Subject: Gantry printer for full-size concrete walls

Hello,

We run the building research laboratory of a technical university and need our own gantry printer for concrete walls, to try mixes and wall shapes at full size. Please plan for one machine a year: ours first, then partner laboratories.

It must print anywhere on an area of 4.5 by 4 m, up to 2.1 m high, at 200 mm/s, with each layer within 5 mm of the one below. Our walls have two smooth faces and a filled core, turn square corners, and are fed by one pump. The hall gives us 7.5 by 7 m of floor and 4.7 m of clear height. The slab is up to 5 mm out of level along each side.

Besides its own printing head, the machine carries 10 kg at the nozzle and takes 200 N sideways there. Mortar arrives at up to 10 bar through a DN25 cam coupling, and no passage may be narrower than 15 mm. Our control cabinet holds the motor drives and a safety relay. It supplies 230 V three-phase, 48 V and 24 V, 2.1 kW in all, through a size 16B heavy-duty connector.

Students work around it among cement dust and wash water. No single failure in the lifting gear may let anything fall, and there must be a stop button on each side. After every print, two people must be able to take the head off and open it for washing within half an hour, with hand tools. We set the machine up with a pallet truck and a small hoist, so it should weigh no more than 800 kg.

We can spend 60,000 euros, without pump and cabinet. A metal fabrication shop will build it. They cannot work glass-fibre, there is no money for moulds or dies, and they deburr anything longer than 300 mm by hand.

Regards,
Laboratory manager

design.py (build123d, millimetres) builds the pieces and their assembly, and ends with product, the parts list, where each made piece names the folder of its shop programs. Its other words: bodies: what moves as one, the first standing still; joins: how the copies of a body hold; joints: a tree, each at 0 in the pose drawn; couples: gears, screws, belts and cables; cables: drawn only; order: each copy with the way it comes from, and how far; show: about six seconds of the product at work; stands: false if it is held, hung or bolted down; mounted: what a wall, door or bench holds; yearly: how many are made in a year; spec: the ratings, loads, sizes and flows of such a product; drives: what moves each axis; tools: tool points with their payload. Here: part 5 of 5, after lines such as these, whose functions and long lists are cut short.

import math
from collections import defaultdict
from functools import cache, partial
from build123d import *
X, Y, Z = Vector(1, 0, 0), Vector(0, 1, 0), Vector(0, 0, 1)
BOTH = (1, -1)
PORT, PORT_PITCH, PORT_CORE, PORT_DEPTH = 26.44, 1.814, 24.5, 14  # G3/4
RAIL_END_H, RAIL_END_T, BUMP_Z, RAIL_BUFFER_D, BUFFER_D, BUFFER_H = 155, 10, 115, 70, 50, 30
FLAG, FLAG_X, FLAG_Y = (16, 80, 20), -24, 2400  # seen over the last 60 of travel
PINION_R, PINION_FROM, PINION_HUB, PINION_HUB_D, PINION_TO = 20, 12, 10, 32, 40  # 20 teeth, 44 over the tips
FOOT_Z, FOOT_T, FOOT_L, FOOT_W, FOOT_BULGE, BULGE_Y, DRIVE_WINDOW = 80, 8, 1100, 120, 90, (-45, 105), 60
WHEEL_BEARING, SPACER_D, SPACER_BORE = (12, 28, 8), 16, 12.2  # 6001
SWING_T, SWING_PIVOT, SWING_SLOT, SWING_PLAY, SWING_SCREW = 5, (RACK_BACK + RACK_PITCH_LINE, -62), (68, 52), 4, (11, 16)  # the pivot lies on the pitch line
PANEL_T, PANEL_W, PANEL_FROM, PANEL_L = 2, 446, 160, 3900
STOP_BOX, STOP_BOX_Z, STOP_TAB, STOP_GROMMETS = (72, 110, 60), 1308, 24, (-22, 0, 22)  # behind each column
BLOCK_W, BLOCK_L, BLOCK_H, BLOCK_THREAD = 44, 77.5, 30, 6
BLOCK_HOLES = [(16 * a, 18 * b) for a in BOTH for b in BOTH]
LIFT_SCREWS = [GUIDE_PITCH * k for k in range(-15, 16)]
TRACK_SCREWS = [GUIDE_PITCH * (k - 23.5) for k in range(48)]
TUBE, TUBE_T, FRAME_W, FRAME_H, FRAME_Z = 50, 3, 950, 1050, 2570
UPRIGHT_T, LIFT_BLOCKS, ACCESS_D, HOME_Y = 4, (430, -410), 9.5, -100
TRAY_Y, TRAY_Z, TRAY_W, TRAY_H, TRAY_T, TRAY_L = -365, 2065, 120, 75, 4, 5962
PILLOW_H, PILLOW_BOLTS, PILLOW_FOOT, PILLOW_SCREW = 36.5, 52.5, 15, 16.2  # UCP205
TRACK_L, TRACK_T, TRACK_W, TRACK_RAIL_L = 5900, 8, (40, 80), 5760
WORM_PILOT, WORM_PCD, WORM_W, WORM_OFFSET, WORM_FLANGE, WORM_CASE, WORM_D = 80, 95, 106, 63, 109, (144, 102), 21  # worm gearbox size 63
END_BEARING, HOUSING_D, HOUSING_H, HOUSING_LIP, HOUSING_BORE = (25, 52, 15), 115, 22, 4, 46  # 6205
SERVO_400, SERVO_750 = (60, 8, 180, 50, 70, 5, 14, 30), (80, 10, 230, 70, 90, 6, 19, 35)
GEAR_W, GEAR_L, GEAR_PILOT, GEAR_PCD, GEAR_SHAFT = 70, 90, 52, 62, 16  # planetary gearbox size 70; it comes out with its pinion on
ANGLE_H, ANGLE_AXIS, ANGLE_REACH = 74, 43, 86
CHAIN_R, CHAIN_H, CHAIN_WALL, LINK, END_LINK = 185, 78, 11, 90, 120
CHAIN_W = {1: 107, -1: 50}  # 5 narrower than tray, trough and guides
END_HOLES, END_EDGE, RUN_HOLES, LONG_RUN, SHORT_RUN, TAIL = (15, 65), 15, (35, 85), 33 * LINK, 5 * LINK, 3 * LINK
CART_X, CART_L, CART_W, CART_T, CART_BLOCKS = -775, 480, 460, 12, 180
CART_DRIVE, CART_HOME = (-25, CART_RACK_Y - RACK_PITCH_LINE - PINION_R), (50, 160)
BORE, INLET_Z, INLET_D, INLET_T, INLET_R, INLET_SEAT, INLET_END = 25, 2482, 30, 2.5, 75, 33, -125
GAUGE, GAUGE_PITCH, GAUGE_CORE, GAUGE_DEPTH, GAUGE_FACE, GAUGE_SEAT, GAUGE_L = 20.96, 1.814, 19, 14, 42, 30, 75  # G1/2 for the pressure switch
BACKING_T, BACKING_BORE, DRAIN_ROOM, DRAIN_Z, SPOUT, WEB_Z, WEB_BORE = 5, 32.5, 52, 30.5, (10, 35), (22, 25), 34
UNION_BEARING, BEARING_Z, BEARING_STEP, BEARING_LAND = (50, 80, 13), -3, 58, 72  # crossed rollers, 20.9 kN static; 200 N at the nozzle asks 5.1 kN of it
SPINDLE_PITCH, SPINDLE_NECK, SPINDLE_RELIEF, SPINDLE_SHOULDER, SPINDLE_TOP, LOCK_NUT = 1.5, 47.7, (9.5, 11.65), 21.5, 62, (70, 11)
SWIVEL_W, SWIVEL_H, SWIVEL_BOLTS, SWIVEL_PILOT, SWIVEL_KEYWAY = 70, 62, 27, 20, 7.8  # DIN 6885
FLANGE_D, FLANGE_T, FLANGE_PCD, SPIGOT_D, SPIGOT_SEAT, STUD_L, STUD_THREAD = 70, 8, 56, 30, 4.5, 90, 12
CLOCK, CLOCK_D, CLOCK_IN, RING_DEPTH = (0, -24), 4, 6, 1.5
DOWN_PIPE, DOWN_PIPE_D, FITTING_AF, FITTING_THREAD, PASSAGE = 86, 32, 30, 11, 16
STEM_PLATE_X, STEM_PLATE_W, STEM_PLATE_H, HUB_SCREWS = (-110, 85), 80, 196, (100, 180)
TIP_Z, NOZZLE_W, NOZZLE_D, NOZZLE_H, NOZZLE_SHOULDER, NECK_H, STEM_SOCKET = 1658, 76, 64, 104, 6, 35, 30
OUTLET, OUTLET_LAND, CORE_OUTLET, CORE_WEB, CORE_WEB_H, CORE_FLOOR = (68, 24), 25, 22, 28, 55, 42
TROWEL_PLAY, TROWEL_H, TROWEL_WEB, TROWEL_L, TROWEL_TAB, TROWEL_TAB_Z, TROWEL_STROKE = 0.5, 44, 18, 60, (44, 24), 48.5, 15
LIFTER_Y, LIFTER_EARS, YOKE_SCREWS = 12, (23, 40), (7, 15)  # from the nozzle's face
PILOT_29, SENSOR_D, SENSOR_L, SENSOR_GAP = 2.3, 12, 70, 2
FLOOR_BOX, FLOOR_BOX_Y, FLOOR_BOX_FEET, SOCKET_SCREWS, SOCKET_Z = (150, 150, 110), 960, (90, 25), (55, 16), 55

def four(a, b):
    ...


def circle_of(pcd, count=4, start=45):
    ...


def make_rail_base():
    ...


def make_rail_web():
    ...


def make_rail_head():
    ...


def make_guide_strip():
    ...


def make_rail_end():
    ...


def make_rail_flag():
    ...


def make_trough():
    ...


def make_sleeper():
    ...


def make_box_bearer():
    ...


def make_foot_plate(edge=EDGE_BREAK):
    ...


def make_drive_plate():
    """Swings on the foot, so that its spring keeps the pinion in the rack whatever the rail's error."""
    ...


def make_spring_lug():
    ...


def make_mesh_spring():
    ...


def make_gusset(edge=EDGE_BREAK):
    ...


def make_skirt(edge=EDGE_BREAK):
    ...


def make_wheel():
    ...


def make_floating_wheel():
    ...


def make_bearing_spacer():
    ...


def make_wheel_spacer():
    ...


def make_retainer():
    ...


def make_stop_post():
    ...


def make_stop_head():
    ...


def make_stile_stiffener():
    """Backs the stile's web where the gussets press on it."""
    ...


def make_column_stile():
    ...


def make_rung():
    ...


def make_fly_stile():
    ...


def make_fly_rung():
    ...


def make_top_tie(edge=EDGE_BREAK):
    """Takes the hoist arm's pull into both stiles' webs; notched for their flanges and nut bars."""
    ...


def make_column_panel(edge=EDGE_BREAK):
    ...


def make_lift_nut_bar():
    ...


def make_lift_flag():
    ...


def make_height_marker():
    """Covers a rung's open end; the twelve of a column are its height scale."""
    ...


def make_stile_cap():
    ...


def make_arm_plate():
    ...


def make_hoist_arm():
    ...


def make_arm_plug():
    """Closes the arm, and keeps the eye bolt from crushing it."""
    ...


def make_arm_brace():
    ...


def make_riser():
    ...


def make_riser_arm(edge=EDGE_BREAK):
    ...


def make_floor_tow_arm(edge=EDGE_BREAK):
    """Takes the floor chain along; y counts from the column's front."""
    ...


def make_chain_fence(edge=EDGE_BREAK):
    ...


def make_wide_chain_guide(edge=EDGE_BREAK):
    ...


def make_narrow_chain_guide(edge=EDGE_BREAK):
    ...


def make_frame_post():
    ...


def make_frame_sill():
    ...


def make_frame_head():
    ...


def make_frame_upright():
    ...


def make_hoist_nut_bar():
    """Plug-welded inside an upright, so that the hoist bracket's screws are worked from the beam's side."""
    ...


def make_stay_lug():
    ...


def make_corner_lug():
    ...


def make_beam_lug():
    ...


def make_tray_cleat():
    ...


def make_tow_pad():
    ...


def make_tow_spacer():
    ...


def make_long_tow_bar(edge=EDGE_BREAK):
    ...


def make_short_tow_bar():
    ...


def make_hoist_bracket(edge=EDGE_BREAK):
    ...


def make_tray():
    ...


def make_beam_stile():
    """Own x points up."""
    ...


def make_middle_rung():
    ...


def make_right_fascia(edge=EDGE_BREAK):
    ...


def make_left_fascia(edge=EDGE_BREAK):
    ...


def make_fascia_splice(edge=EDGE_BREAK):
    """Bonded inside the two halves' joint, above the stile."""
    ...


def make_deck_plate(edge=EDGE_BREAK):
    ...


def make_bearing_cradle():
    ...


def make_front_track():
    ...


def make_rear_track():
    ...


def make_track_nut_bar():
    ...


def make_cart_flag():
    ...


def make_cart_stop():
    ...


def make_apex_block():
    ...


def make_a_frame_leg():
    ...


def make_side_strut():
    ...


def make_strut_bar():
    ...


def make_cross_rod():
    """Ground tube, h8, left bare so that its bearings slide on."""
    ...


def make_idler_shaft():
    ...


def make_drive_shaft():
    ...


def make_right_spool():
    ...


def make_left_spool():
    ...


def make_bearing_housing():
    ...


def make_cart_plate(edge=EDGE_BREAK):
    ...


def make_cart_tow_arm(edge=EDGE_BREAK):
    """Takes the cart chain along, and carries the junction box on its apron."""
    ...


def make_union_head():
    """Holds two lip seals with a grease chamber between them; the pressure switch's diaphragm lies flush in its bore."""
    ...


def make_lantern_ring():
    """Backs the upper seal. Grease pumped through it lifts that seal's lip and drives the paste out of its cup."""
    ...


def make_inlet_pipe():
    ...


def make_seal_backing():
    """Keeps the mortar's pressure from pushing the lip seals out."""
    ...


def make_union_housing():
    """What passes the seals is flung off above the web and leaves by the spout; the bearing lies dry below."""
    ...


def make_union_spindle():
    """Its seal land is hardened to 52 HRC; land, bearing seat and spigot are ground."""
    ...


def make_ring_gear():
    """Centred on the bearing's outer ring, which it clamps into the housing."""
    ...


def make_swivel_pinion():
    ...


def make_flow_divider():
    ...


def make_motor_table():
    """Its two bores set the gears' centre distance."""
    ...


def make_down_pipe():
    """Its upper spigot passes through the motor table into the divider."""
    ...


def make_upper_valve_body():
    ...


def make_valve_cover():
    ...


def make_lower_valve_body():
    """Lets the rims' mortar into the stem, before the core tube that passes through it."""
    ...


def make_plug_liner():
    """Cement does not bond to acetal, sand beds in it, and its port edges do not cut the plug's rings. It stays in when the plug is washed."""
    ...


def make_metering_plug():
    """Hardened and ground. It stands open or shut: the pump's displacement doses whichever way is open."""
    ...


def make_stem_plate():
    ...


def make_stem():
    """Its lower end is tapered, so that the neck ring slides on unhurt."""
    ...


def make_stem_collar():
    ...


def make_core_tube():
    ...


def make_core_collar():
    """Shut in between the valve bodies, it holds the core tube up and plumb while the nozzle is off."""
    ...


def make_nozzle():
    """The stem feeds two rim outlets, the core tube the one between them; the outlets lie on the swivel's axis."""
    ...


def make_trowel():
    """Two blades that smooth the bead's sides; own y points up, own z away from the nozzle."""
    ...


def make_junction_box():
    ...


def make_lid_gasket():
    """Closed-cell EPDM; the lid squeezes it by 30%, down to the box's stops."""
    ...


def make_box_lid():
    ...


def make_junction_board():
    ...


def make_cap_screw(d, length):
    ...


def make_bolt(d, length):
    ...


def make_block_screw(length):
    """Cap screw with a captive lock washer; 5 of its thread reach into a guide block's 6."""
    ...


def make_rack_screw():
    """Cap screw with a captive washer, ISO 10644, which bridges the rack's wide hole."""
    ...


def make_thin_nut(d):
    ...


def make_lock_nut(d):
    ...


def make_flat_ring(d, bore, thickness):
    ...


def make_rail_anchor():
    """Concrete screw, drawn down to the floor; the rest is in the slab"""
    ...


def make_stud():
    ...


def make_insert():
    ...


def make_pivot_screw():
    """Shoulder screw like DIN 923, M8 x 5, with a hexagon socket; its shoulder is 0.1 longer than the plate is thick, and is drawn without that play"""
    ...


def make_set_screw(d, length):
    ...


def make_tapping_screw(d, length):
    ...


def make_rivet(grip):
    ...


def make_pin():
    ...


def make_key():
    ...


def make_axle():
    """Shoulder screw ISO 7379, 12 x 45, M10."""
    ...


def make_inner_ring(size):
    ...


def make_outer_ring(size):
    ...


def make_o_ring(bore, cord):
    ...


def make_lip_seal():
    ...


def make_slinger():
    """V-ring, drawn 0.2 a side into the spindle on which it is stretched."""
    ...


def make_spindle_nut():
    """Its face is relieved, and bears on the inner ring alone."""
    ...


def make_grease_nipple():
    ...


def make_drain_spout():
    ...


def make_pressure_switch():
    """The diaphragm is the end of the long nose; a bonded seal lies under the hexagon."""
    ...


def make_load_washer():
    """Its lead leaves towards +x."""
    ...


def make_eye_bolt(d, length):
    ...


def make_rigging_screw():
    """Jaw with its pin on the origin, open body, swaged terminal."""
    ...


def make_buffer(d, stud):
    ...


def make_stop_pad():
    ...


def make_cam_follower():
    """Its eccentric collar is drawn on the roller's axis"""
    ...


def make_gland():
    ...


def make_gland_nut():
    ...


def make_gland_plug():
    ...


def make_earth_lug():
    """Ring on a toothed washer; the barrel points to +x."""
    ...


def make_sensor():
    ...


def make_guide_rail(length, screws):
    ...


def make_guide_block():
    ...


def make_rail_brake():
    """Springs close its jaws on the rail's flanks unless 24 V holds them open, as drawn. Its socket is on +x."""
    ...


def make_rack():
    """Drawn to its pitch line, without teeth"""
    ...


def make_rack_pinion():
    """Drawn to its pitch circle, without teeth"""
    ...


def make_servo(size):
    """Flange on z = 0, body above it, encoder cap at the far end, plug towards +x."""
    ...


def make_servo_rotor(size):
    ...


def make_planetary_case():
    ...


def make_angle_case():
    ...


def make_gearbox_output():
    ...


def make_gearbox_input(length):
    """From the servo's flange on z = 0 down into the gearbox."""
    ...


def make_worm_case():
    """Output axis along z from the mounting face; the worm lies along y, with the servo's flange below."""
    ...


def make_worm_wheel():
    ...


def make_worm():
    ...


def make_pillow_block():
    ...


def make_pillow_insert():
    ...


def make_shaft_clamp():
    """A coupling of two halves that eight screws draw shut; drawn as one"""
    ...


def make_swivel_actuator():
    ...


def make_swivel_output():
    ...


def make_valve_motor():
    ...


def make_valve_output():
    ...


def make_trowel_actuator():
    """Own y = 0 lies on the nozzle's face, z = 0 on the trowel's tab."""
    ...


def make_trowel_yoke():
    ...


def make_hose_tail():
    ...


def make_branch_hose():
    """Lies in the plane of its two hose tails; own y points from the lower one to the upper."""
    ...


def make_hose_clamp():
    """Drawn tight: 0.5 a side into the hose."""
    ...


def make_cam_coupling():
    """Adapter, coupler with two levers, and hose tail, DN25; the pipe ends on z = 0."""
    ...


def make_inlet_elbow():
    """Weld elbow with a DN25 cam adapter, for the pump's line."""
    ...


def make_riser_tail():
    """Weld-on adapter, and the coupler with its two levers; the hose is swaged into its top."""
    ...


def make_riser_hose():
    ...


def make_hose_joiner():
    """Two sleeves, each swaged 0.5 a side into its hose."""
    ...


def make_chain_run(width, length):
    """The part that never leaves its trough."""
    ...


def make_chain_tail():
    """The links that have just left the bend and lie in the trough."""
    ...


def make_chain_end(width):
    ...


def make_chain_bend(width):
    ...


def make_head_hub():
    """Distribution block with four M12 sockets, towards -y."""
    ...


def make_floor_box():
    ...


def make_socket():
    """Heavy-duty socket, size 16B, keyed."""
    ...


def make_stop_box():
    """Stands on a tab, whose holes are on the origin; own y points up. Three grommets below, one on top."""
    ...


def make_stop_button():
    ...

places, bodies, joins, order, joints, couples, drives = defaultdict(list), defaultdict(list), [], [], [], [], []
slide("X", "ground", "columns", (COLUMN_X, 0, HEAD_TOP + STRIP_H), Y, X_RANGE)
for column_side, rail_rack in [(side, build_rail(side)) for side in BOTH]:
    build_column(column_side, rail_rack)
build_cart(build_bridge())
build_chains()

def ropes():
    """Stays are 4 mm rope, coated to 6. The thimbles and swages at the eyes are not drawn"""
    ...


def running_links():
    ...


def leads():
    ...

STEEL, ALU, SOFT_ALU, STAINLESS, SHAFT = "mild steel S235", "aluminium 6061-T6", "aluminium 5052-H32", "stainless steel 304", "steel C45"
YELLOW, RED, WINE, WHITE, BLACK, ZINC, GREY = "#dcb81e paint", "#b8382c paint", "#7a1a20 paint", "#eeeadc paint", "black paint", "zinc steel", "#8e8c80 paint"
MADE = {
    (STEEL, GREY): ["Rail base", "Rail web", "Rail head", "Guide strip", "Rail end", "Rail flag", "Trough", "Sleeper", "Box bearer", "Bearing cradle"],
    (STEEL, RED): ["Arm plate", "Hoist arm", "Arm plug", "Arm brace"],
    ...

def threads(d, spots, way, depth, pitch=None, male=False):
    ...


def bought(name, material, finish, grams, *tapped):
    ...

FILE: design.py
def catalogue():
    pieces = {name: {"folder": name.lower().replace(" ", "_").replace("-", "_"), "material": material, "finish": finish} for (material, finish), names in MADE.items() for name in names}
    pieces["Union spindle"]["threads"] = threads(UNION_BEARING[0], [(0, 0, SPINDLE_RELIEF[1])], Z, SPINDLE_SHOULDER - SPINDLE_RELIEF[1], SPINDLE_PITCH, True)
    pieces["Foot plate"]["threads"] = threads(SENSOR_D, [(FLAG_X, 0, 0)], Z, FOOT_T, 1)
    pieces["Frame head"]["threads"] = threads(SENSOR_D, [(0, y, HOME_Y) for y in (-TUBE / 2, TUBE / 2 - TUBE_T)], Y, TUBE_T, 1)
    pieces["Cart plate"]["threads"] = threads(SENSOR_D, [(*CART_HOME, 0)], Z, CART_T, 1)
    standards = {"Cap screw": "ISO4762", "Bolt": "ISO4017", "Nut": "ISO7040", "Washer": "ISO7089", "Set screw": "ISO4026", "Tapping screw": "TAPPING", "Rivet": "RIVET"}
    for name in places:
        kind, _, size = name.rpartition(" ")
        if kind in standards:
            pieces[name] = {"bought": f"{standards[kind]} {size}"}
        elif kind == "Block screw":
            length = int(size.split("x")[1])
            pieces[name] = bought(f"socket cap screw {size} with captive lock washer", "bolt steel 23MnB4", ZINC, 4, threads(5, [(0, 0, 0)], -Z, length - 1, male=True))
        elif kind == "Spring pin":
            pieces[name] = bought(f"spring pin ISO 8752 {size}", "stainless spring steel 301", "stainless steel", 1)
        elif kind == "Eye bolt":
            d, length = map(int, size[1:].split("x"))
            pieces[name] = bought(f"eye bolt {size}", STEEL, ZINC, 8 * d + length // 2, threads(d, [(0, 0, 0)], -Z, length, male=True))
    guide, rack_set, hard = "profile rail guide HGR20 with blocks HGH20CA", "rack set, module 2, rack 20 x 20 with pinion of 20 teeth", "bearing steel 100Cr6"
    planetary, angle, worm = "planetary gearbox size 70, 20:1", "right-angle planetary gearbox size 70, 20:1", "worm gearbox size 63, 100:1, self-locking at rest"
    small, large = (f"AC servo motor 230 V {watts} W 3000 rpm with absolute encoder, thermal protector and 24 V spring brake" for watts in (400, 750))
    swivel, valve = "servo actuator 48 V 60 W, strain wave 100:1, with multi-turn absolute encoder and CAN driver", "servo gearmotor 48 V 20 W, 100:1, with absolute encoder on its output and CAN driver"
    lifter, pillow = "twin-rod linear actuator 48 V 5 W, 50 N, 15 mm, with driver", "pillow block bearing UCP205"
    for name, kind, size, grams in (("Wheel", "ball bearing 6001-2RS", WHEEL_BEARING, 21), ("Rod", "ball bearing 6205-2RS", END_BEARING, 128), ("Union", "crossed roller bearing RB5013, preloaded", UNION_BEARING, 270)):
        for part, share in (("inner", 0.35), ("outer", 0.65)):
            pieces[f"{name} bearing {part} ring"] = bought(f"sealed {kind}, {' x '.join(map(str, size))}", hard, "steel", round(share * grams))
    output_face = threads(5, circle_of(GEAR_PCD), Z, 11)
    pieces.update({
        "Switch nut": {"bought": "ISO4035 M12x1"}, "Follower nut": {"bought": "ISO4035 M10x1"}, "Spool pin": {"bought": "ISO2338 8x45"}, "Cable gland": {"bought": "GLAND M12"},
        "Jam nut": {"bought": "ISO4035 M10"}, "Plug ring": {"bought": "ORING 26x2"}, "Stem ring": {"bought": "ORING 36x2"}, "Neck ring": {"bought": "ORING 35x2"},
        "Flange ring": {"bought": "ORING 26x2"}, "Liner ring": {"bought": "ORING 34x2"}, "Liner mouth ring": {"bought": "ORING 36x2"},
        "Stud": {"bought": f"ROD M6x{STUD_L}"}, "Nozzle insert": {"bought": "INSERT M4x8"},
        "Pivot screw": bought("hexagon socket shoulder screw M8 x 5, head like DIN 923", "bolt steel 23MnB4", ZINC, 13, threads(8, [(0, 0, -SWING_T)], -Z, 11, male=True)),
        "Rack screw M5x20": bought("socket cap screw M5x20 with captive washer ISO 10644 S", "bolt steel 23MnB4", ZINC, 5, threads(5, [(0, 0, 0)], -Z, 19, male=True)),
        "Rail brake": bought("rail brake for HGR20, 1500 N, spring-applied, held open by 24 V 15 W", SHAFT, "nickel", 1000, threads(5, [(x, y, BLOCK_H) for x, y in BLOCK_HOLES], -Z, BLOCK_THREAD)),
        "Load washer": bought("load washer M10, 5 kN, 24 V, with switching output", "stainless steel 316", "stainless steel", 35),
        "Pressure switch": bought("pressure switch G1/2 with flush diaphragm, 24 V, NC, opens at 10 bar, bears 100", "stainless steel 316", "stainless steel", 260, threads(GAUGE, [(0, 0, 0)], -Z, FITTING_THREAD, GAUGE_PITCH, True)),
        "Grease nipple": bought("grease nipple DIN 71412 A M6", STAINLESS, "stainless steel", 3, threads(6, [(0, 0, 0)], -Z, 5.5, male=True)),
        "Drain spout": bought("tube stub M10 x 1, 35 long", STAINLESS, "stainless steel", 14, threads(SPOUT[0], [(0, 0, 0)], -Z, 6, 1, True)),
        "Slinger": bought("V-ring 32", "rubber NBR", "black rubber", 3),
        "Gland plug": bought("sealing plug for M12 cable glands", "PA6", "light grey plastic", 1),
        "Earth lug": bought("earth ring terminal M6 for 6 mm2, with toothed washer", "copper", "tin", 5),
        "Shaft clamp": bought("two-piece clamp coupling, bore 25, 45 x 75, 250 Nm", SHAFT, "blackened steel", 620),
        "Rail anchor": bought("concrete screw 12 x 80 with washer", STEEL, ZINC, 24),
        "Wide chain tail": bought(f"energy chain {CHAIN_W[1]} x {CHAIN_H}, radius {CHAIN_R}", "PA6-GF30", "black plastic", 700),
        "Gland nut": bought("lock nut M12 x 1.5 for cable glands", "brass C360", "nickel", 2, threads(12, [(0, 0, 0)], Z, 3, 1.5)),
        "Hoist key": bought("parallel key DIN 6885 A 8 x 7 x 50", SHAFT, "steel", 21),
        "Wheel axle": bought("shoulder screw ISO 7379 12 x 45", "alloy steel 42CrMo4", "blackened steel", 65, threads(10, [(0, 0, -45)], -Z, 16, male=True)),
        "Cam follower": bought("cam follower KRE22 with eccentric collar, sealed", hard, "steel", 48, threads(10, [(0, 0, -11)], -Z, 12, 1, True)),
        "Buffer": bought("rubber buffer 50 x 30 with M8 stud", "rubber NR", "black rubber", 100, threads(8, [(0, 0, 0)], -Z, 10, male=True)),
        "Rail buffer": bought("rubber buffer 70 x 30 with M10 stud", "rubber NR", "black rubber", 200, threads(10, [(0, 0, 0)], -Z, 10, male=True)),
        "Stop pad": bought("self-adhesive rubber pad 40 x 40 x 5", "rubber NR", "black rubber", 10),
        "Rigging screw": bought("rigging screw M8, jaw and swage, with lock nuts", "stainless steel 316", "stainless steel", 170),
        "Proximity switch": bought("inductive proximity switch M12, flush, 4 mm, 10 to 55 V, PNP", "brass C360", "nickel", 30, threads(SENSOR_D, [(0, 0, 0)], Z, SENSOR_L - 8, 1, True)),
        "Lift rail": bought(guide, hard, "steel", 8600), "Track rail": bought(guide, hard, "steel", 12700),
        "Guide block": bought(guide, hard, "steel", 300, threads(5, [(x, y, BLOCK_H) for x, y in BLOCK_HOLES], -Z, BLOCK_THREAD)),
        "Rack": bought(rack_set, SHAFT, "blackened steel", 14300),
        "Rack pinion": bought(rack_set, SHAFT, "blackened steel", 190, threads(5, [(0, -PINION_HUB_D / 2, -PINION_FROM - PINION_HUB / 2)], Y, 8)),
        "Servo 400 W": bought(small, ALU, BLACK, 1350), "Servo 400 W rotor": bought(small, SHAFT, "steel", 550),
        "Servo 750 W": bought(large, ALU, BLACK, 2800), "Servo 750 W rotor": bought(large, SHAFT, "steel", 1000),
        "Planetary gearbox": bought(planetary, ALU, "aluminium", 1100, output_face, threads(5, [(x, y, GEAR_L) for x, y in circle_of(SERVO_400[4])], -Z, 10)),
        "Planetary gearbox output": bought(planetary, SHAFT, "steel", 350), "Planetary gearbox input": bought(planetary, SHAFT, "steel", 100),
        "Angle gearbox": bought(angle, ALU, "aluminium", 1600, output_face, threads(5, [(ANGLE_REACH, y, ANGLE_AXIS + z) for y, z in circle_of(SERVO_400[4])], -X, 10)),
        "Angle gearbox output": bought(angle, SHAFT, "steel", 350), "Angle gearbox input": bought(angle, SHAFT, "steel", 130),
        "Worm gearbox": bought(worm, "aluminium A380", "dark grey paint", 3600, threads(8, circle_of(WORM_PCD), Z, 14),
                               threads(6, [(WORM_OFFSET + a, -WORM_FLANGE, WORM_W / 2 + b) for a, b in circle_of(SERVO_750[4])], Y, 12)),
        "Worm gearbox wheel": bought(worm, "phosphor bronze", "bronze", 2100), "Worm gearbox worm": bought(worm, "case-hardening steel 16MnCr5", "steel", 500),
        "Pillow block": bought(pillow, "cast iron", "dark grey paint", 620), "Pillow block insert": bought(pillow, hard, "steel", 180, threads(6, [(0, 20, PILLOW_SCREW)], -Y, 7.5)),
        "Lip seal": bought("rotary pressure lip seal 32 x 45 x 7, polyurethane, 40 bar", "TPU", "black rubber", 8),
        "Spindle nut": bought("locking slotted nut M50 x 1.5", SHAFT, "steel", 140, threads(UNION_BEARING[0], [(0, 0, 0)], Z, LOCK_NUT[1], SPINDLE_PITCH)),
        "Swivel actuator": bought(swivel, ALU, BLACK, 900, threads(5, four(SWIVEL_BOLTS, SWIVEL_BOLTS), Z, 10)), "Swivel actuator output": bought(swivel, SHAFT, "steel", 300),
        "Metering gearmotor": bought(valve, ALU, BLACK, 520), "Metering gearmotor output": bought(valve, SHAFT, "steel", 80),
        "Trowel actuator": bought(lifter, ALU, "dark grey paint", 70),
        "Trowel actuator yoke": bought(lifter, STAINLESS, "stainless steel", 35, threads(3, [(s * YOKE_SCREWS[0], -YOKE_SCREWS[1]) for s in BOTH], Z, 5)),
        "Hose tail": bought("hose tail G3/4 x 19", "stainless steel 316", "stainless steel", 85, threads(PORT, [(0, 0, 0)], -Z, FITTING_THREAD, PORT_PITCH, True)),
        "Branch hose": bought("mortar hose 19 x 28, 40 bar", "rubber NR", "#b3261a rubber", 230),
        "Hose clamp": bought("heavy-duty hose clamp 26 to 28, with bolt", STAINLESS, "stainless steel", 35),
        "Cam coupling": bought("mortar cam coupling DN25 with hose tail, 40 bar", "brass CW617N", "brass", 900),
        "Inlet elbow": bought("weld elbow 40 x 2 with DN25 cam adapter", STAINLESS, "stainless steel", 450),
        "Riser tail": bought("weld-on cam coupling DN25 with swaged hose end, 40 bar", STAINLESS, "stainless steel", 650),
        "Riser hose": bought("mortar hose 25 x 39, 40 bar", "rubber NR", "black rubber", 130),
        "Hose joiner": bought("swaged hose joiner DN25, 40 bar", STAINLESS, "stainless steel", 550),
        "Head hub": bought("distribution block 48 V and CAN, with terminator, four M12 sockets, IP67", "PA6-GF30", "light grey plastic", 120, threads(4, [(0, 0, z) for z in HUB_SCREWS], X, 10)),
        "Floor box": bought("terminal enclosure 150 x 150 x 110 with seven cable grommets and earth stud, IP65", "aluminium A380", "light grey paint", 1500,
                            threads(4, [(x, FLOOR_BOX[1] / 2, SOCKET_Z + z) for x, z in four(*SOCKET_SCREWS)], -Y, 6)),
        "Socket": bought("heavy-duty socket 16B, modular, 400 V 16 A", "aluminium A380", "dark grey paint", 250),
        "Stop box": bought("push-button enclosure 72 x 110 x 60 with terminals and four membrane grommets, IP65", "PC", "#dcb81e plastic", 180, threads(22, [(0, (STOP_TAB + STOP_BOX[1]) / 2, STOP_BOX[2])], -Z, 4, 1.5)),
        "Stop button": bought("emergency stop button 22 mm, two NC contacts", "PA6", "red plastic", 60, threads(22, [(0, 0, 0)], -Z, 12, 1.5, True)),
    })
    for kind, width, run, length, per_metre in (("Wide", CHAIN_W[1], "Long", LONG_RUN, 2.6), ("Wide", CHAIN_W[1], "Short", SHORT_RUN, 2.6), ("Narrow", CHAIN_W[-1], "Narrow", SHORT_RUN, 1.8)):
        # The end links have threaded brass inserts, and combs to which hose and cables are tied; neither is drawn
        chain = partial(bought, f"energy chain {width} x {CHAIN_H}, radius {CHAIN_R}", "PA6-GF30", "black plastic")
        pieces[f"{run} chain run"] = chain(round(per_metre * length), threads(6, [(length - x, -CHAIN_H / 2, 0) for x in RUN_HOLES], Y, CHAIN_WALL))
        pieces[f"{kind} chain bend"] = chain(round(per_metre * math.pi * CHAIN_R))
        pieces[f"{kind} chain end"] = chain(round(per_metre * END_LINK), threads(6, [(x, CHAIN_H / 2, s * (width / 2 - END_EDGE)) for x in END_HOLES for s in BOTH], -Y, CHAIN_WALL))
    return pieces


def named(piece):
    return [f"{piece}-{k + 1}" for k in range(len(places[piece]))]


if __name__ == "__main__":
    assembly = Compound(children=[
        *[at * make_rail_base() for at in places["Rail base"]],  # Rail base
        *[at * make_rail_web() for at in places["Rail web"]],  # Rail web
        *[at * make_rail_head() for at in places["Rail head"]],  # Rail head
        *[at * make_guide_strip() for at in places["Guide strip"]],  # Guide strip
        *[at * make_rail_flag() for at in places["Rail flag"]],  # Rail flag
        *[at * make_rail_end() for at in places["Rail end"]],  # Rail end
        *[at * make_sleeper() for at in places["Sleeper"]],  # Sleeper
        *[at * make_box_bearer() for at in places["Box bearer"]],  # Box bearer
        *[at * make_trough() for at in places["Trough"]],  # Trough
        *[at * make_foot_plate() for at in places["Foot plate"]],  # Foot plate
        *[at * make_column_stile() for at in places["Column stile"]],  # Column stile
        *[at * make_stile_stiffener() for at in places["Stile stiffener"]],  # Stile stiffener
        *[at * make_top_tie() for at in places["Top tie"]],  # Top tie
        *[at * make_rung() for at in places["Rung"]],  # Rung
        *[at * make_gusset() for at in places["Gusset"]],  # Gusset
        *[at * make_skirt() for at in places["Skirt"]],  # Skirt
        *[at * make_spring_lug() for at in places["Spring lug"]],  # Spring lug
        *[at * make_fly_rung() for at in places["Fly rung"]],  # Fly rung
        *[at * make_fly_stile() for at in places["Fly stile"]],  # Fly stile
        *[at * make_wheel() for at in places["Wheel"]],  # Wheel
        *[at * make_floating_wheel() for at in places["Floating wheel"]],  # Floating wheel
        *[at * make_bearing_spacer() for at in places["Bearing spacer"]],  # Bearing spacer
        *[at * make_wheel_spacer() for at in places["Wheel spacer"]],  # Wheel spacer
        *[at * make_junction_box() for at in places["Junction box"]],  # Junction box
        *[at * make_junction_board() for at in places["Junction board"]],  # Junction board
        *[at * make_lid_gasket() for at in places["Lid gasket"]],  # Lid gasket
        *[at * make_box_lid() for at in places["Box lid"]],  # Box lid
        *[at * make_drive_plate() for at in places["Drive plate"]],  # Drive plate
        *[at * make_mesh_spring() for at in places["Mesh spring"]],  # Mesh spring
        *[at * make_lift_nut_bar() for at in places["Lift nut bar"]],  # Lift nut bar
        *[at * make_column_panel() for at in places["Column panel"]],  # Column panel
        *[at * make_lift_flag() for at in places["Lift flag"]],  # Lift flag
        *[at * make_stop_post() for at in places["Stop post"]],  # Stop post
        *[at * make_stop_head() for at in places["Stop head"]],  # Stop head
        *[at * make_arm_plate() for at in places["Arm plate"]],  # Arm plate
        *[at * make_hoist_arm() for at in places["Hoist arm"]],  # Hoist arm
        *[at * make_arm_plug() for at in places["Arm plug"]],  # Arm plug
        *[at * make_arm_brace() for at in places["Arm brace"]],  # Arm brace
        *[at * make_stile_cap() for at in places["Stile cap"]],  # Stile cap
        *[at * make_height_marker() for at in places["Height marker"]],  # Height marker
        *[at * make_chain_fence() for at in places["Chain fence"]],  # Chain fence
        *[at * make_wide_chain_guide() for at in places["Wide chain guide"]],  # Wide chain guide
        *[at * make_riser() for at in places["Riser"]],  # Riser
        *[at * make_riser_arm() for at in places["Riser arm"]],  # Riser arm
        *[at * make_floor_tow_arm() for at in places["Floor tow arm"]],  # Floor tow arm
        *[at * make_retainer() for at in places["Retainer"]],  # Retainer
        *[at * make_narrow_chain_guide() for at in places["Narrow chain guide"]],  # Narrow chain guide
        *[at * make_beam_stile() for at in places["Beam stile"]],  # Beam stile
        *[at * make_middle_rung() for at in places["Middle rung"]],  # Middle rung
        *[at * make_track_nut_bar() for at in places["Track nut bar"]],  # Track nut bar
        *[at * make_front_track() for at in places["Front track"]],  # Front track
        *[at * make_rear_track() for at in places["Rear track"]],  # Rear track
        *[at * make_cart_stop() for at in places["Cart stop"]],  # Cart stop
        *[at * make_cart_flag() for at in places["Cart flag"]],  # Cart flag
        *[at * make_deck_plate() for at in places["Deck plate"]],  # Deck plate
        *[at * make_bearing_cradle() for at in places["Bearing cradle"]],  # Bearing cradle
        *[at * make_cross_rod() for at in places["Cross rod"]],  # Cross rod
        *[at * make_drive_shaft() for at in places["Drive shaft"]],  # Drive shaft
        *[at * make_right_spool() for at in places["Right spool"]],  # Right spool
        *[at * make_idler_shaft() for at in places["Idler shaft"]],  # Idler shaft
        *[at * make_left_spool() for at in places["Left spool"]],  # Left spool
        *[at * make_right_fascia() for at in places["Right fascia"]],  # Right fascia
        *[at * make_left_fascia() for at in places["Left fascia"]],  # Left fascia
        *[at * make_fascia_splice() for at in places["Fascia splice"]],  # Fascia splice
        *[at * make_apex_block() for at in places["Apex block"]],  # Apex block
        *[at * make_a_frame_leg() for at in places["A-frame leg"]],  # A-frame leg
        *[at * make_side_strut() for at in places["Side strut"]],  # Side strut
        *[at * make_strut_bar() for at in places["Strut bar"]],  # Strut bar
        *[at * make_frame_sill() for at in places["Frame sill"]],  # Frame sill
        *[at * make_frame_upright() for at in places["Frame upright"]],  # Frame upright
        *[at * make_hoist_nut_bar() for at in places["Hoist nut bar"]],  # Hoist nut bar
        *[at * make_frame_head() for at in places["Frame head"]],  # Frame head
        *[at * make_frame_post() for at in places["Frame post"]],  # Frame post
        *[at * make_corner_lug() for at in places["Corner lug"]],  # Corner lug
        *[at * make_stay_lug() for at in places["Stay lug"]],  # Stay lug
        *[at * make_beam_lug() for at in places["Beam lug"]],  # Beam lug
        *[at * make_tray_cleat() for at in places["Tray cleat"]],  # Tray cleat
        *[at * make_tow_pad() for at in places["Tow pad"]],  # Tow pad
        *[at * make_hoist_bracket() for at in places["Hoist bracket"]],  # Hoist bracket
        *[at * make_bearing_housing() for at in places["Bearing housing"]],  # Bearing housing
        *[at * make_tray() for at in places["Tray"]],  # Tray
        *[at * make_cart_plate() for at in places["Cart plate"]],  # Cart plate
        *[at * make_union_housing() for at in places["Union housing"]],  # Union housing
        *[at * make_union_spindle() for at in places["Union spindle"]],  # Union spindle
        *[at * make_seal_backing() for at in places["Seal backing"]],  # Seal backing
        *[at * make_union_head() for at in places["Union head"]],  # Union head
        *[at * make_lantern_ring() for at in places["Lantern ring"]],  # Lantern ring
        *[at * make_inlet_pipe() for at in places["Inlet pipe"]],  # Inlet pipe
        *[at * make_ring_gear() for at in places["Ring gear"]],  # Ring gear
        *[at * make_cart_tow_arm() for at in places["Cart tow arm"]],  # Cart tow arm
        *[at * make_flow_divider() for at in places["Flow divider"]],  # Flow divider
        *[at * make_motor_table() for at in places["Motor table"]],  # Motor table
        *[at * make_down_pipe() for at in places["Down pipe"]],  # Down pipe
        *[at * make_swivel_pinion() for at in places["Swivel pinion"]],  # Swivel pinion
        *[at * make_upper_valve_body() for at in places["Upper valve body"]],  # Upper valve body
        *[at * make_valve_cover() for at in places["Valve cover"]],  # Valve cover
        *[at * make_lower_valve_body() for at in places["Lower valve body"]],  # Lower valve body
        *[at * make_plug_liner() for at in places["Plug liner"]],  # Plug liner
        *[at * make_metering_plug() for at in places["Metering plug"]],  # Metering plug
        *[at * make_stem_plate() for at in places["Stem plate"]],  # Stem plate
        *[at * make_stem() for at in places["Stem"]],  # Stem
        *[at * make_stem_collar() for at in places["Stem collar"]],  # Stem collar
        *[at * make_core_tube() for at in places["Core tube"]],  # Core tube
        *[at * make_core_collar() for at in places["Core collar"]],  # Core collar
        *[at * make_nozzle() for at in places["Nozzle"]],  # Nozzle
        *[at * make_trowel() for at in places["Trowel"]],  # Trowel
        *[at * make_tow_spacer() for at in places["Tow spacer"]],  # Tow spacer
        *[at * make_long_tow_bar() for at in places["Long tow bar"]],  # Long tow bar
        *[at * make_short_tow_bar() for at in places["Short tow bar"]],  # Short tow bar
        *[at * make_chain_run(CHAIN_W[1], LONG_RUN) for at in places["Long chain run"]],  # Long chain run
        *[at * make_earth_lug() for at in places["Earth lug"]],  # Earth lug
        *[at * make_floor_box() for at in places["Floor box"]],  # Floor box
        *[at * make_stop_box() for at in places["Stop box"]],  # Stop box
        *[at * make_stop_button() for at in places["Stop button"]],  # Stop button
        *[at * make_socket() for at in places["Socket"]],  # Socket
        *[at * make_rack() for at in places["Rack"]],  # Rack
        *[at * make_buffer(RAIL_BUFFER_D, 10) for at in places["Rail buffer"]],  # Rail buffer
        *[at * make_rail_anchor() for at in places["Rail anchor"]],  # Rail anchor
        *[at * make_inner_ring(WHEEL_BEARING) for at in places["Wheel bearing inner ring"]],  # Wheel bearing inner ring
        *[at * make_outer_ring(WHEEL_BEARING) for at in places["Wheel bearing outer ring"]],  # Wheel bearing outer ring
        *[at * make_axle() for at in places["Wheel axle"]],  # Wheel axle
        *[at * make_gland_nut() for at in places["Gland nut"]],  # Gland nut
        *[at * make_planetary_case() for at in places["Planetary gearbox"]],  # Planetary gearbox
        *[at * make_gearbox_output() for at in places["Planetary gearbox output"]],  # Planetary gearbox output
        *[at * make_gearbox_input(GEAR_L - 21) for at in places["Planetary gearbox input"]],  # Planetary gearbox input
        *[at * make_servo(SERVO_400) for at in places["Servo 400 W"]],  # Servo 400 W
        *[at * make_servo_rotor(SERVO_400) for at in places["Servo 400 W rotor"]],  # Servo 400 W rotor
        *[at * make_rack_pinion() for at in places["Rack pinion"]],  # Rack pinion
        *[at * make_rack_screw() for at in places["Rack screw M5x20"]],  # Rack screw M5x20
        *[at * make_sensor() for at in places["Proximity switch"]],  # Proximity switch
        *[at * make_guide_rail(PANEL_L, tuple(LIFT_SCREWS)) for at in places["Lift rail"]],  # Lift rail
        *[at * make_guide_block() for at in places["Guide block"]],  # Guide block
        *[at * make_rail_brake() for at in places["Rail brake"]],  # Rail brake
        *[at * make_pivot_screw() for at in places["Pivot screw"]],  # Pivot screw
        *[at * make_load_washer() for at in places["Load washer"]],  # Load washer
        *[at * make_buffer(BUFFER_D, 8) for at in places["Buffer"]],  # Buffer
        *[at * make_stop_pad() for at in places["Stop pad"]],  # Stop pad
        *[at * make_eye_bolt(10, 70) for at in places["Eye bolt M10x70"]],  # Eye bolt M10x70
        *[at * make_eye_bolt(8, 16) for at in places["Eye bolt M8x16"]],  # Eye bolt M8x16
        *[at * make_rigging_screw() for at in places["Rigging screw"]],  # Rigging screw
        *[at * make_inlet_elbow() for at in places["Inlet elbow"]],  # Inlet elbow
        *[at * make_riser_tail() for at in places["Riser tail"]],  # Riser tail
        *[at * make_riser_hose() for at in places["Riser hose"]],  # Riser hose
        *[at * make_hose_joiner() for at in places["Hose joiner"]],  # Hose joiner
        *[at * make_cam_follower() for at in places["Cam follower"]],  # Cam follower
        *[at * make_gland_plug() for at in places["Gland plug"]],  # Gland plug
        *[at * make_guide_rail(TRACK_RAIL_L, tuple(TRACK_SCREWS)) for at in places["Track rail"]],  # Track rail
        *[at * make_pillow_block() for at in places["Pillow block"]],  # Pillow block
        *[at * make_pillow_insert() for at in places["Pillow block insert"]],  # Pillow block insert
        *[at * make_shaft_clamp() for at in places["Shaft clamp"]],  # Shaft clamp
        *[at * make_key() for at in places["Hoist key"]],  # Hoist key
        *[at * make_worm_case() for at in places["Worm gearbox"]],  # Worm gearbox
        *[at * make_worm_wheel() for at in places["Worm gearbox wheel"]],  # Worm gearbox wheel
        *[at * make_worm() for at in places["Worm gearbox worm"]],  # Worm gearbox worm
        *[at * make_servo(SERVO_750) for at in places["Servo 750 W"]],  # Servo 750 W
        *[at * make_servo_rotor(SERVO_750) for at in places["Servo 750 W rotor"]],  # Servo 750 W rotor
        *[at * make_inner_ring(END_BEARING) for at in places["Rod bearing inner ring"]],  # Rod bearing inner ring
        *[at * make_outer_ring(END_BEARING) for at in places["Rod bearing outer ring"]],  # Rod bearing outer ring
        *[at * make_block_screw(10) for at in places["Block screw M5x10"]],  # Block screw M5x10
        *[at * make_angle_case() for at in places["Angle gearbox"]],  # Angle gearbox
        *[at * make_gearbox_output() for at in places["Angle gearbox output"]],  # Angle gearbox output
        *[at * make_gearbox_input(ANGLE_REACH - 0.1) for at in places["Angle gearbox input"]],  # Angle gearbox input
        *[at * make_inner_ring(UNION_BEARING) for at in places["Union bearing inner ring"]],  # Union bearing inner ring
        *[at * make_outer_ring(UNION_BEARING) for at in places["Union bearing outer ring"]],  # Union bearing outer ring
        *[at * make_spindle_nut() for at in places["Spindle nut"]],  # Spindle nut
        *[at * make_cam_coupling() for at in places["Cam coupling"]],  # Cam coupling
        *[at * make_lip_seal() for at in places["Lip seal"]],  # Lip seal
        *[at * make_slinger() for at in places["Slinger"]],  # Slinger
        *[at * make_drain_spout() for at in places["Drain spout"]],  # Drain spout
        *[at * make_grease_nipple() for at in places["Grease nipple"]],  # Grease nipple
        *[at * make_pressure_switch() for at in places["Pressure switch"]],  # Pressure switch
        *[at * make_block_screw(18) for at in places["Block screw M5x18"]],  # Block screw M5x18
        *[at * make_stud() for at in places["Stud"]],  # Stud
        *[at * make_flat_ring(CLOCK_D, 2.4, 12) for at in places["Spring pin 4x12"]],  # Spring pin 4x12
        *[at * make_flat_ring(CLOCK_D, 2.4, 20) for at in places["Spring pin 4x20"]],  # Spring pin 4x20
        *[at * make_insert() for at in places["Nozzle insert"]],  # Nozzle insert
        *[at * make_hose_tail() for at in places["Hose tail"]],  # Hose tail
        *[at * make_swivel_actuator() for at in places["Swivel actuator"]],  # Swivel actuator
        *[at * make_swivel_output() for at in places["Swivel actuator output"]],  # Swivel actuator output
        *[at * make_valve_motor() for at in places["Metering gearmotor"]],  # Metering gearmotor
        *[at * make_valve_output() for at in places["Metering gearmotor output"]],  # Metering gearmotor output
        *[at * make_branch_hose() for at in places["Branch hose"]],  # Branch hose
        *[at * make_hose_clamp() for at in places["Hose clamp"]],  # Hose clamp
        *[at * make_head_hub() for at in places["Head hub"]],  # Head hub
        *[at * make_trowel_actuator() for at in places["Trowel actuator"]],  # Trowel actuator
        *[at * make_trowel_yoke() for at in places["Trowel actuator yoke"]],  # Trowel actuator yoke
        *[at * make_chain_bend(CHAIN_W[1]) for at in places["Wide chain bend"]],  # Wide chain bend
        *[at * make_chain_tail() for at in places["Wide chain tail"]],  # Wide chain tail
        *[at * make_chain_end(CHAIN_W[1]) for at in places["Wide chain end"]],  # Wide chain end
        *[at * make_chain_run(CHAIN_W[1], SHORT_RUN) for at in places["Short chain run"]],  # Short chain run
        *[at * make_chain_run(CHAIN_W[-1], SHORT_RUN) for at in places["Narrow chain run"]],  # Narrow chain run
        *[at * make_chain_bend(CHAIN_W[-1]) for at in places["Narrow chain bend"]],  # Narrow chain bend
        *[at * make_chain_end(CHAIN_W[-1]) for at in places["Narrow chain end"]],  # Narrow chain end
        *[at * make_bolt(10, 30) for at in places["Bolt M10x30"]],  # Bolt M10x30
        *[at * make_bolt(10, 35) for at in places["Bolt M10x35"]],  # Bolt M10x35
        *[at * make_bolt(12, 70) for at in places["Bolt M12x70"]],  # Bolt M12x70
        *[at * make_bolt(5, 12) for at in places["Bolt M5x12"]],  # Bolt M5x12
        *[at * make_bolt(5, 20) for at in places["Bolt M5x20"]],  # Bolt M5x20
        *[at * make_bolt(6, 16) for at in places["Bolt M6x16"]],  # Bolt M6x16
        *[at * make_bolt(6, 45) for at in places["Bolt M6x45"]],  # Bolt M6x45
        *[at * make_bolt(8, 20) for at in places["Bolt M8x20"]],  # Bolt M8x20
        *[at * make_bolt(8, 30) for at in places["Bolt M8x30"]],  # Bolt M8x30
        *[at * make_bolt(8, 60) for at in places["Bolt M8x60"]],  # Bolt M8x60
        *[at * make_gland() for at in places["Cable gland"]],  # Cable gland
        *[at * make_cap_screw(3, 6) for at in places["Cap screw M3x6"]],  # Cap screw M3x6
        *[at * make_cap_screw(4, 8) for at in places["Cap screw M4x8"]],  # Cap screw M4x8
        *[at * make_cap_screw(4, 10) for at in places["Cap screw M4x10"]],  # Cap screw M4x10
        *[at * make_cap_screw(4, 12) for at in places["Cap screw M4x12"]],  # Cap screw M4x12
        *[at * make_cap_screw(4, 16) for at in places["Cap screw M4x16"]],  # Cap screw M4x16
        *[at * make_cap_screw(5, 16) for at in places["Cap screw M5x16"]],  # Cap screw M5x16
        *[at * make_cap_screw(5, 20) for at in places["Cap screw M5x20"]],  # Cap screw M5x20
        *[at * make_cap_screw(5, 25) for at in places["Cap screw M5x25"]],  # Cap screw M5x25
        *[at * make_cap_screw(5, 30) for at in places["Cap screw M5x30"]],  # Cap screw M5x30
        *[at * make_cap_screw(6, 10) for at in places["Cap screw M6x10"]],  # Cap screw M6x10
        *[at * make_cap_screw(6, 12) for at in places["Cap screw M6x12"]],  # Cap screw M6x12
        *[at * make_cap_screw(6, 16) for at in places["Cap screw M6x16"]],  # Cap screw M6x16
        *[at * make_cap_screw(6, 20) for at in places["Cap screw M6x20"]],  # Cap screw M6x20

        *[at * make_cap_screw(6, 30) for at in places["Cap screw M6x30"]],  # Cap screw M6x30
        *[at * make_cap_screw(6, 40) for at in places["Cap screw M6x40"]],  # Cap screw M6x40
        *[at * make_cap_screw(8, 16) for at in places["Cap screw M8x16"]],  # Cap screw M8x16
        *[at * make_cap_screw(8, 25) for at in places["Cap screw M8x25"]],  # Cap screw M8x25
        *[at * make_cap_screw(8, 80) for at in places["Cap screw M8x80"]],  # Cap screw M8x80
        *[at * make_thin_nut(10) for at in places["Follower nut"]],  # Follower nut
        *[at * make_thin_nut(10) for at in places["Jam nut"]],  # Jam nut
        *[at * make_o_ring(35, 2) for at in places["Neck ring"]],  # Neck ring
        *[at * make_lock_nut(10) for at in places["Nut M10"]],  # Nut M10
        *[at * make_lock_nut(6) for at in places["Nut M6"]],  # Nut M6
        *[at * make_lock_nut(8) for at in places["Nut M8"]],  # Nut M8
        *[at * make_o_ring(26, 2) for at in places["Plug ring"]],  # Plug ring
        *[at * make_o_ring(26, 2) for at in places["Flange ring"]],  # Flange ring
        *[at * make_o_ring(34, 2) for at in places["Liner ring"]],  # Liner ring
        *[at * make_o_ring(36, 2) for at in places["Liner mouth ring"]],  # Liner mouth ring
        *[at * make_rivet(5.5) for at in places["Rivet 5x5.5"]],  # Rivet 5x5.5
        *[at * make_rivet(8) for at in places["Rivet 5x8"]],  # Rivet 5x8
        *[at * make_rivet(12) for at in places["Rivet 5x12"]],  # Rivet 5x12
        *[at * make_set_screw(5, 8) for at in places["Set screw M5x8"]],  # Set screw M5x8
        *[at * make_set_screw(6, 8) for at in places["Set screw M6x8"]],  # Set screw M6x8
        *[at * make_set_screw(8, 12) for at in places["Set screw M8x12"]],  # Set screw M8x12
        *[at * make_pin() for at in places["Spool pin"]],  # Spool pin
        *[at * make_o_ring(36, 2) for at in places["Stem ring"]],  # Stem ring
        *[at * make_thin_nut(12) for at in places["Switch nut"]],  # Switch nut
        *[at * make_tapping_screw(2.9, 9.5) for at in places["Tapping screw 2.9x9.5"]],  # Tapping screw 2.9x9.5
        *[at * make_flat_ring(20, 10.5, 2) for at in places["Washer M10"]],  # Washer M10
    ])

product = {
    "name": "Gantry printer for concrete walls",
    "yearly": 1,
    "pieces": catalogue(),
    "bodies": dict(bodies),
    "joins": joins,
    "joints": joints,
    "couples": couples,
    "drives": drives,
    "tools": [{"on": "Nozzle-1", "at": [CART_X, 0, TIP_Z], "payload_kg": 10}],
    "order": order,
    "stands": False,
    "mounted": named("Rail base") + named("Rail anchor"),
    # Supply, from the cabinet through the socket on the floor box:
    #   230 V three-phase from four servo drives. X master, X slave and Y: 2.8 A, 8.5 A peak; Z: 4.8 A, 14 A peak; 24 V 0.5 A for each one's brake.
    #     Each servo has one 9 mm hybrid cable (4 x 1.5 mm2, brake pair, encoder pair). All four pass the floor chain; Y, Z and X slave the right
    #     lift chain; Y the cart chain; X slave the beam and the left lift chain.
    #   48 V 8 A with CAN, in a 6 mm trunk (2 x 1.5 mm2 and one pair): floor box, right foot's board, then the cart's and the left foot's.
    #     Each board is a CAN input node: a foot's reads its X and Z end switches, the cart's the Y home switch, and passes the trunk to the head.
    #     On the head, the swivel actuator (1.25 A, 5 peak) passes the trunk on to the hub, which feeds both metering gearmotors (0.4 A, 1 peak) and the
    #     trowel (0.1 A, 0.2 peak). Over 20 m the head loses 1.2 V at the rated 2.3 A, and 3.9 V at 7.4 A, with every drive at its peak.
    #     The bus runs at 125 kbit/s, and ends in 120 ohms at the left foot's board and in the hub.
    #   24 V 4 A from the safety relay, in an 8 mm cable (2 x 1.5 mm2 and four pairs): floor box, right stop box, four rail brakes (0.6 A each), left stop box.
    #     Two stop buttons, each with two channels, and two load washers are wired straight to the relay. A washer opens under 400 N (a slack or broken rope,
    #     or a failed key, worm or clamp) and over 2500 N. The relay stops the pump, has the servos brake to rest, then takes off their torque and the 48 V.
    #     It closes the rail brakes at once: the four hold 6000 N, twice the bridge's weight, and they are closed whenever the gantry is parked.
    #     The pressure switch on the union is in the pump's enabling circuit and opens it at 10 bar; line and seals bear 40. The pump is reversed to vent the line.
    #   Breakers, the residual-current device and the fuses are in the cabinet. Each servo is earthed through its cable, the frames by a bonding wire.
    #   Racks, spools and swivel gears run open, so people keep out of the working space while it moves.
    "cables": ropes() + running_links() + leads(),
    "show": [
        {"move": {"Z": -1620, "Y": -700, "trowel": TROWEL_STROKE, "swivel": 90, "core valve": 90}, "seconds": 1},
        {"move": {"Y": 2300}, "seconds": 0.9, "steady": True},
        {"move": {"swivel": 0}, "seconds": 0.3},
        {"move": {"X": -2500}, "seconds": 0.8, "steady": True},
        {"move": {"swivel": -90}, "seconds": 0.3},
        {"move": {"Y": -700}, "seconds": 0.9, "steady": True},
        {"move": {"swivel": -180}, "seconds": 0.3},
        {"move": {"X": 0}, "seconds": 0.8, "steady": True},
        {"move": {"swivel": -90, "trowel": 0, "core valve": 0, "rim valve": 90}, "seconds": 0.3},
        {"move": {"Y": 2300}, "seconds": 0.9, "steady": True},
        {"move": {"Z": 0, "Y": 0, "swivel": 0, "rim valve": 0}, "seconds": 1},
    ],
    "spec": {
        "grams": 630000,  # an estimate: 360 kg of gantry, and 270 kg of rails and trough
        "volts": 230,
        "watts": 2100,
        "loads": [{"on": "Nozzle-1", "newtons": 200, "way": [0, 1, 0], "at": [CART_X, 0, TIP_Z + 50]}, {"in": "Union head-1", "bar": 10}],
        "flows": [{"of": "mortar", "bar": 10, "in": [CART_X + INLET_END - 120, TRAY_Y, INLET_Z], "out": [CART_X + x, 0, TIP_Z + 3], "open": {valve: 0}, "shut": {"core valve": 90, "rim valve": 90}, "bore": 15}
                  for valve, x in (("core valve", 0), ("rim valve", (CORE_WEB + OUTLET[0]) / 4))],
    },
}
